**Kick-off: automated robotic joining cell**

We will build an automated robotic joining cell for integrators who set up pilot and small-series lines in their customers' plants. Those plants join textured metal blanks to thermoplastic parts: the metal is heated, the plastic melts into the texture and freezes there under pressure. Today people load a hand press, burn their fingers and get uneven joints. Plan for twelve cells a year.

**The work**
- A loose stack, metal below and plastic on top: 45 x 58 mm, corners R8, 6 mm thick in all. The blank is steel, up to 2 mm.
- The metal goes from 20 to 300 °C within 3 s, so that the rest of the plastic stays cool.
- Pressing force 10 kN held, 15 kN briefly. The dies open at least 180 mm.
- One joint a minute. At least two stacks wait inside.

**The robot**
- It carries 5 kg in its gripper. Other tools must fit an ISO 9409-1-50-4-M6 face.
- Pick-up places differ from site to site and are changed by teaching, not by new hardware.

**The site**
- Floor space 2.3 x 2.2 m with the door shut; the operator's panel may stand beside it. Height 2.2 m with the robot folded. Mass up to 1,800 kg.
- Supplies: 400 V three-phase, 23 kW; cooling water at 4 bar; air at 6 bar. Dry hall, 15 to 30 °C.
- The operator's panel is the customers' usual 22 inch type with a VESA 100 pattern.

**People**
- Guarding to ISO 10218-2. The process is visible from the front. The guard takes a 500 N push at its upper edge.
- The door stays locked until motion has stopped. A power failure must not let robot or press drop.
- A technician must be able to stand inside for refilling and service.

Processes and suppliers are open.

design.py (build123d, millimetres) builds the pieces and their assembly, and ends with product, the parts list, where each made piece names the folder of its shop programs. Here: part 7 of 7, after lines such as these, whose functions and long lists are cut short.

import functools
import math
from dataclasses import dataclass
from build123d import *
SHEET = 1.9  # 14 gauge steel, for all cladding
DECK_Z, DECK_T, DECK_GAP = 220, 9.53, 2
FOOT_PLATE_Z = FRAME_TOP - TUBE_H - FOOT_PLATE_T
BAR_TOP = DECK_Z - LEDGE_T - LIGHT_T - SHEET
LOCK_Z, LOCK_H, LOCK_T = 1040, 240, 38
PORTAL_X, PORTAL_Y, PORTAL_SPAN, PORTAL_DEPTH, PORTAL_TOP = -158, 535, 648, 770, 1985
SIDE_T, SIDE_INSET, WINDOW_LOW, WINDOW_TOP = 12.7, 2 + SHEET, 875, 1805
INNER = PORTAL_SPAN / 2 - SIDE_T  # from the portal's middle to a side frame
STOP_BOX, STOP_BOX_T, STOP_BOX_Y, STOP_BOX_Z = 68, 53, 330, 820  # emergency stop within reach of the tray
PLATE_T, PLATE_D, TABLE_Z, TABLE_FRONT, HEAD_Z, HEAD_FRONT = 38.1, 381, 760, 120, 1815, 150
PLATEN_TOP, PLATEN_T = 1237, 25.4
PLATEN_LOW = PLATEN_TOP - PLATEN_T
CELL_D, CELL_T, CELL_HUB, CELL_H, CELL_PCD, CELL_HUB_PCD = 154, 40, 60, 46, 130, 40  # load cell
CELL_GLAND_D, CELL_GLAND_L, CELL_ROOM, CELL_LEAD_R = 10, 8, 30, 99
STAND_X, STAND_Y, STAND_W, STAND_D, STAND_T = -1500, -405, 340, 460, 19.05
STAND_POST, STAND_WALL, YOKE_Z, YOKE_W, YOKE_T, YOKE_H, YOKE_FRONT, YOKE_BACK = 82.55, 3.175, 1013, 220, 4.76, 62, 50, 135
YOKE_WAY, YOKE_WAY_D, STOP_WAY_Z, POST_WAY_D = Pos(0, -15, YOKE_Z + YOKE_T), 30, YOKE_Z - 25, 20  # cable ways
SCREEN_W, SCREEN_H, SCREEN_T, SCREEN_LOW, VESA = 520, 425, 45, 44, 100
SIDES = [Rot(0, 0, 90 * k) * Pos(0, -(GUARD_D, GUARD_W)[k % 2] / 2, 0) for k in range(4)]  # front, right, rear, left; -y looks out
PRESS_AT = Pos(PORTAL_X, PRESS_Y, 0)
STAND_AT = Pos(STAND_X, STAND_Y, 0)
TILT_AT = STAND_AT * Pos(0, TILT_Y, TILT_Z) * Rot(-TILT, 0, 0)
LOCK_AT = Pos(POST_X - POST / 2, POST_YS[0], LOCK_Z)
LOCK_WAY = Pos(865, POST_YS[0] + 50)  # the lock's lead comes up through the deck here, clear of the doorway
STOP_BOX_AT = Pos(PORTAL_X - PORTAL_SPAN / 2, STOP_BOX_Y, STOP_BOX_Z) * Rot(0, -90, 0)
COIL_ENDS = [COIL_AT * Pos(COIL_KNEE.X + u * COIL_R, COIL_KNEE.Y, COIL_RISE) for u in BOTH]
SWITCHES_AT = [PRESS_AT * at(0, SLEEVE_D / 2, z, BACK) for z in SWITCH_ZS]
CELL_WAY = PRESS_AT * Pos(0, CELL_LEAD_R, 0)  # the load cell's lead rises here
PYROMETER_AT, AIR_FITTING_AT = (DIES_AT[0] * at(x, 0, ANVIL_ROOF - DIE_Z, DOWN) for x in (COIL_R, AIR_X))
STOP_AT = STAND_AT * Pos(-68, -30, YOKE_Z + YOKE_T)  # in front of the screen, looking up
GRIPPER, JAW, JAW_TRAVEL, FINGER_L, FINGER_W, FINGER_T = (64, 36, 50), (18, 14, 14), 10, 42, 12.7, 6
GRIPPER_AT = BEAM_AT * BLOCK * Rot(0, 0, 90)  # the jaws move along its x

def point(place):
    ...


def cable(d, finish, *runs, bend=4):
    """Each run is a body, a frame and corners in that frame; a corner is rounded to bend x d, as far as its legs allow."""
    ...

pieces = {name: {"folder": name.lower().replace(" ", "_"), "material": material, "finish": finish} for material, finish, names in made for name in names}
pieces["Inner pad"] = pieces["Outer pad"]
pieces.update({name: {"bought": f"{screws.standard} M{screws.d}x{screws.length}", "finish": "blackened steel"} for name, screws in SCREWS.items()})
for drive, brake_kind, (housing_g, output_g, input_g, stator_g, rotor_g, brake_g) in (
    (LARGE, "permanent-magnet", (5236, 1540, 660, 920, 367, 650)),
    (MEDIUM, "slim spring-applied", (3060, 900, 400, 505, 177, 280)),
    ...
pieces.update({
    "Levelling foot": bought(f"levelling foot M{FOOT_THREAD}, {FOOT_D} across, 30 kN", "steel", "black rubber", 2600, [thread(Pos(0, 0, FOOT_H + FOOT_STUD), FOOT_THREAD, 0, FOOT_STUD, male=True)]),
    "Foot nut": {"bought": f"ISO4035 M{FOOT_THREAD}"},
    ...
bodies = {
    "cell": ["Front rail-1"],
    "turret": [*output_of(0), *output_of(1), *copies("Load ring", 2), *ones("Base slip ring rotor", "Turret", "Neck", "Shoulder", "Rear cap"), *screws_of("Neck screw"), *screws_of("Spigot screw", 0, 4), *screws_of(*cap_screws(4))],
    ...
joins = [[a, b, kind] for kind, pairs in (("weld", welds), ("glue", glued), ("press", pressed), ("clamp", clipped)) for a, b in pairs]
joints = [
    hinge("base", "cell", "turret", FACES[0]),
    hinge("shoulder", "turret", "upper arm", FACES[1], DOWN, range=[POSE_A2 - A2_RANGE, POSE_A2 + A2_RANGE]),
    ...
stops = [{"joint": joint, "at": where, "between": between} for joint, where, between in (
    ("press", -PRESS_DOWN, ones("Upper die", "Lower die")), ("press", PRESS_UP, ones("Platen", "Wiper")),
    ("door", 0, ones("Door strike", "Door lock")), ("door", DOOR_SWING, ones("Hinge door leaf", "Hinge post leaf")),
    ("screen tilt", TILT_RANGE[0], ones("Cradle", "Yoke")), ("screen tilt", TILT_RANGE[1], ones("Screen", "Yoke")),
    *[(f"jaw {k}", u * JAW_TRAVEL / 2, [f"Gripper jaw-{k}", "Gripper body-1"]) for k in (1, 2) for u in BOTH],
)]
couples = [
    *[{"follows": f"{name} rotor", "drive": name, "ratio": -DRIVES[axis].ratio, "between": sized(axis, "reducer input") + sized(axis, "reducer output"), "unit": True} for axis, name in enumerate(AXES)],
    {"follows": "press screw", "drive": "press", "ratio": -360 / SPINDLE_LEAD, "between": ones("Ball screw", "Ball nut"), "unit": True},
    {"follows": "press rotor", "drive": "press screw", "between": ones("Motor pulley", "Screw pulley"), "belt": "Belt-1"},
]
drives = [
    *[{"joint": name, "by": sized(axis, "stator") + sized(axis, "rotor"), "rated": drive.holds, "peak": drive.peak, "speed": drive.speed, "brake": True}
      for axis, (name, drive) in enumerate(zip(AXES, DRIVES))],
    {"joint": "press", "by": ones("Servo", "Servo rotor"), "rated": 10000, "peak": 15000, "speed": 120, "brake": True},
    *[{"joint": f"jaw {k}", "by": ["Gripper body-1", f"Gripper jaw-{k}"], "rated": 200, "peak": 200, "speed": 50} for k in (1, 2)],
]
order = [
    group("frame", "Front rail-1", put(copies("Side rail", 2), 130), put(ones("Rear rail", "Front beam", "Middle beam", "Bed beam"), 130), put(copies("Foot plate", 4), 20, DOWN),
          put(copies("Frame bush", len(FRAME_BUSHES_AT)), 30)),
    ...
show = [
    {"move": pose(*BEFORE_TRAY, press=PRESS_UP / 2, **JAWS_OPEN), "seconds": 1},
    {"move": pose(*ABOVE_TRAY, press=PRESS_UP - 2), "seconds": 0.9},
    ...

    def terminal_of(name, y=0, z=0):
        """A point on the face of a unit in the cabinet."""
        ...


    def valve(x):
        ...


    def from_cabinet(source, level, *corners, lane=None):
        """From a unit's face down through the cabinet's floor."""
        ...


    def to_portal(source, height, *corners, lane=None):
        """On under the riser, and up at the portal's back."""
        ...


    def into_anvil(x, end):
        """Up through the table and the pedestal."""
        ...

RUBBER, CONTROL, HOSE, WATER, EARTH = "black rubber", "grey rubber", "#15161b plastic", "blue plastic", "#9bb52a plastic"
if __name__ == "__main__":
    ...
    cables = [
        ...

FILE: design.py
        cable(4, RUBBER, to_portal(terminal_of("Fieldbus terminals", -25, -15), 1560), ("cell", PRESS_AT, (0, 300, 1560), (0, 300, 1300)),
              ("ram", PRESS_AT, (0, 200, PLATEN_TOP + 40)), ("ram", CELL_WAY, (0, 0, PLATEN_TOP + 40), (0, 0, PLATEN_LOW - CELL_T / 2)), ("ram", PRESS_AT, (0, CELL_D / 2 + CELL_GLAND_L, PLATEN_LOW - CELL_T / 2))),
        *[cable(3, RUBBER, to_portal(terminal_of("Fieldbus terminals", y, -15), switch.position.Z, point(switch * Pos(0, 0, 120)), point(switch * Pos(0, 0, 42))))
          for y, switch in zip((-10, 5), SWITCHES_AT)],
        cable(3, RUBBER, to_portal(terminal_of("Fieldbus terminals", 20, -15), TABLE_Z - PLATE_T - 25), *into_anvil(4, PYROMETER_AT)),
        cable(6, HOSE, ("cell", Location(), *valve(-20)[::-1]), *into_anvil(-3, AIR_FITTING_AT)),
        # Stop box, door lock, edge light and terminal
        cable(4, RUBBER, to_portal(terminal_of("Safety controller", 8, -5), STOP_BOX_Z, (PORTAL_X - INNER + 40, 700, STOP_BOX_Z), point(STOP_BOX_AT * Pos(0, 0, -SIDE_T - 40)), point(STOP_BOX_AT))),
        cable(7, RUBBER, from_cabinet(terminal_of("Safety controller", 0, -15), FOOT_PLATE_Z - 10, *[point(LOCK_WAY * Pos(0, 0, z)) for z in (FOOT_PLATE_Z - 10, DECK_Z + 40)],
                                      point(LOCK_AT * Pos(-LOCK_T / 2, 50, DECK_Z + 120 - LOCK_Z)), point(LOCK_AT * Pos(-LOCK_T / 2, 50, -LOCK_H / 2)))),
        *[cable(2, RUBBER, from_cabinet(terminal_of("Control supply", 12 * k - 18, 0), FOOT_PLATE_Z - 10),
                ("cell", side, (20, -3, FOOT_PLATE_Z + 5), (20, -2.5, BAR_TOP + SHEET + 2))) for k, side in enumerate(SIDES)],
        cable(7, RUBBER, from_cabinet(terminal_of("Control computer", 0, -15), 4, (STAND_X + 500, 0, 4)),
              ("cell", STAND_AT, (0, STAND_D / 2 + 60, 4), (0, STAND_D / 2, STAND_T + 25), (0, 0, STAND_T + 25), (0, -15, YOKE_Z - 100), (0, -15, YOKE_Z + 20)), ("screen", TILT_AT, (0, 5, SCREEN_LOW))),
        cable(4, RUBBER, from_cabinet(terminal_of("Safety controller", 12, -15), 2, (STAND_X + 500, 10, 2)),
              ("cell", STAND_AT, (6, STAND_D / 2 + 60, 2), (6, STAND_D / 2, STAND_T + 25), (6, 0, STAND_T + 25), (0, 15, YOKE_Z - 200), (0, 15, STOP_WAY_Z), (0, STAND_POST, STOP_WAY_Z)),
              ("cell", STOP_AT, (0, STAND_POST + 30, STOP_WAY_Z - YOKE_Z - YOKE_T), (0, 11, STOP_WAY_Z - YOKE_Z - YOKE_T))),
    ]

    product = {
        "name": "Automated joining cell",
        "yearly": 12,
        "pieces": pieces,
        "bodies": bodies,
        "joins": joins,
        "joints": joints,
        "stops": stops,
        "couples": couples,
        "drives": drives,
        "tools": [{"on": "Gripper plate-1", "at": point(GRIPPER_AT * Pos(0, 0, -JAW[2] - FINGER_L)), "payload_kg": 5}],
        "cables": cables,
        "order": order,
        "show": show,
        "beside": ["Stand foot-1"],
        "spec": {"grams": 1550000, "volts": 400, "watts": 23000, "mates": [["Screen-1", "VESA 100"]],
                 "flows": [{"of": "water", "bar": 4, "bore": 4, **{end: point(place * Pos(0, 0, -3)) for end, place in zip(("in", "out"), COIL_ENDS)}}]},
    }
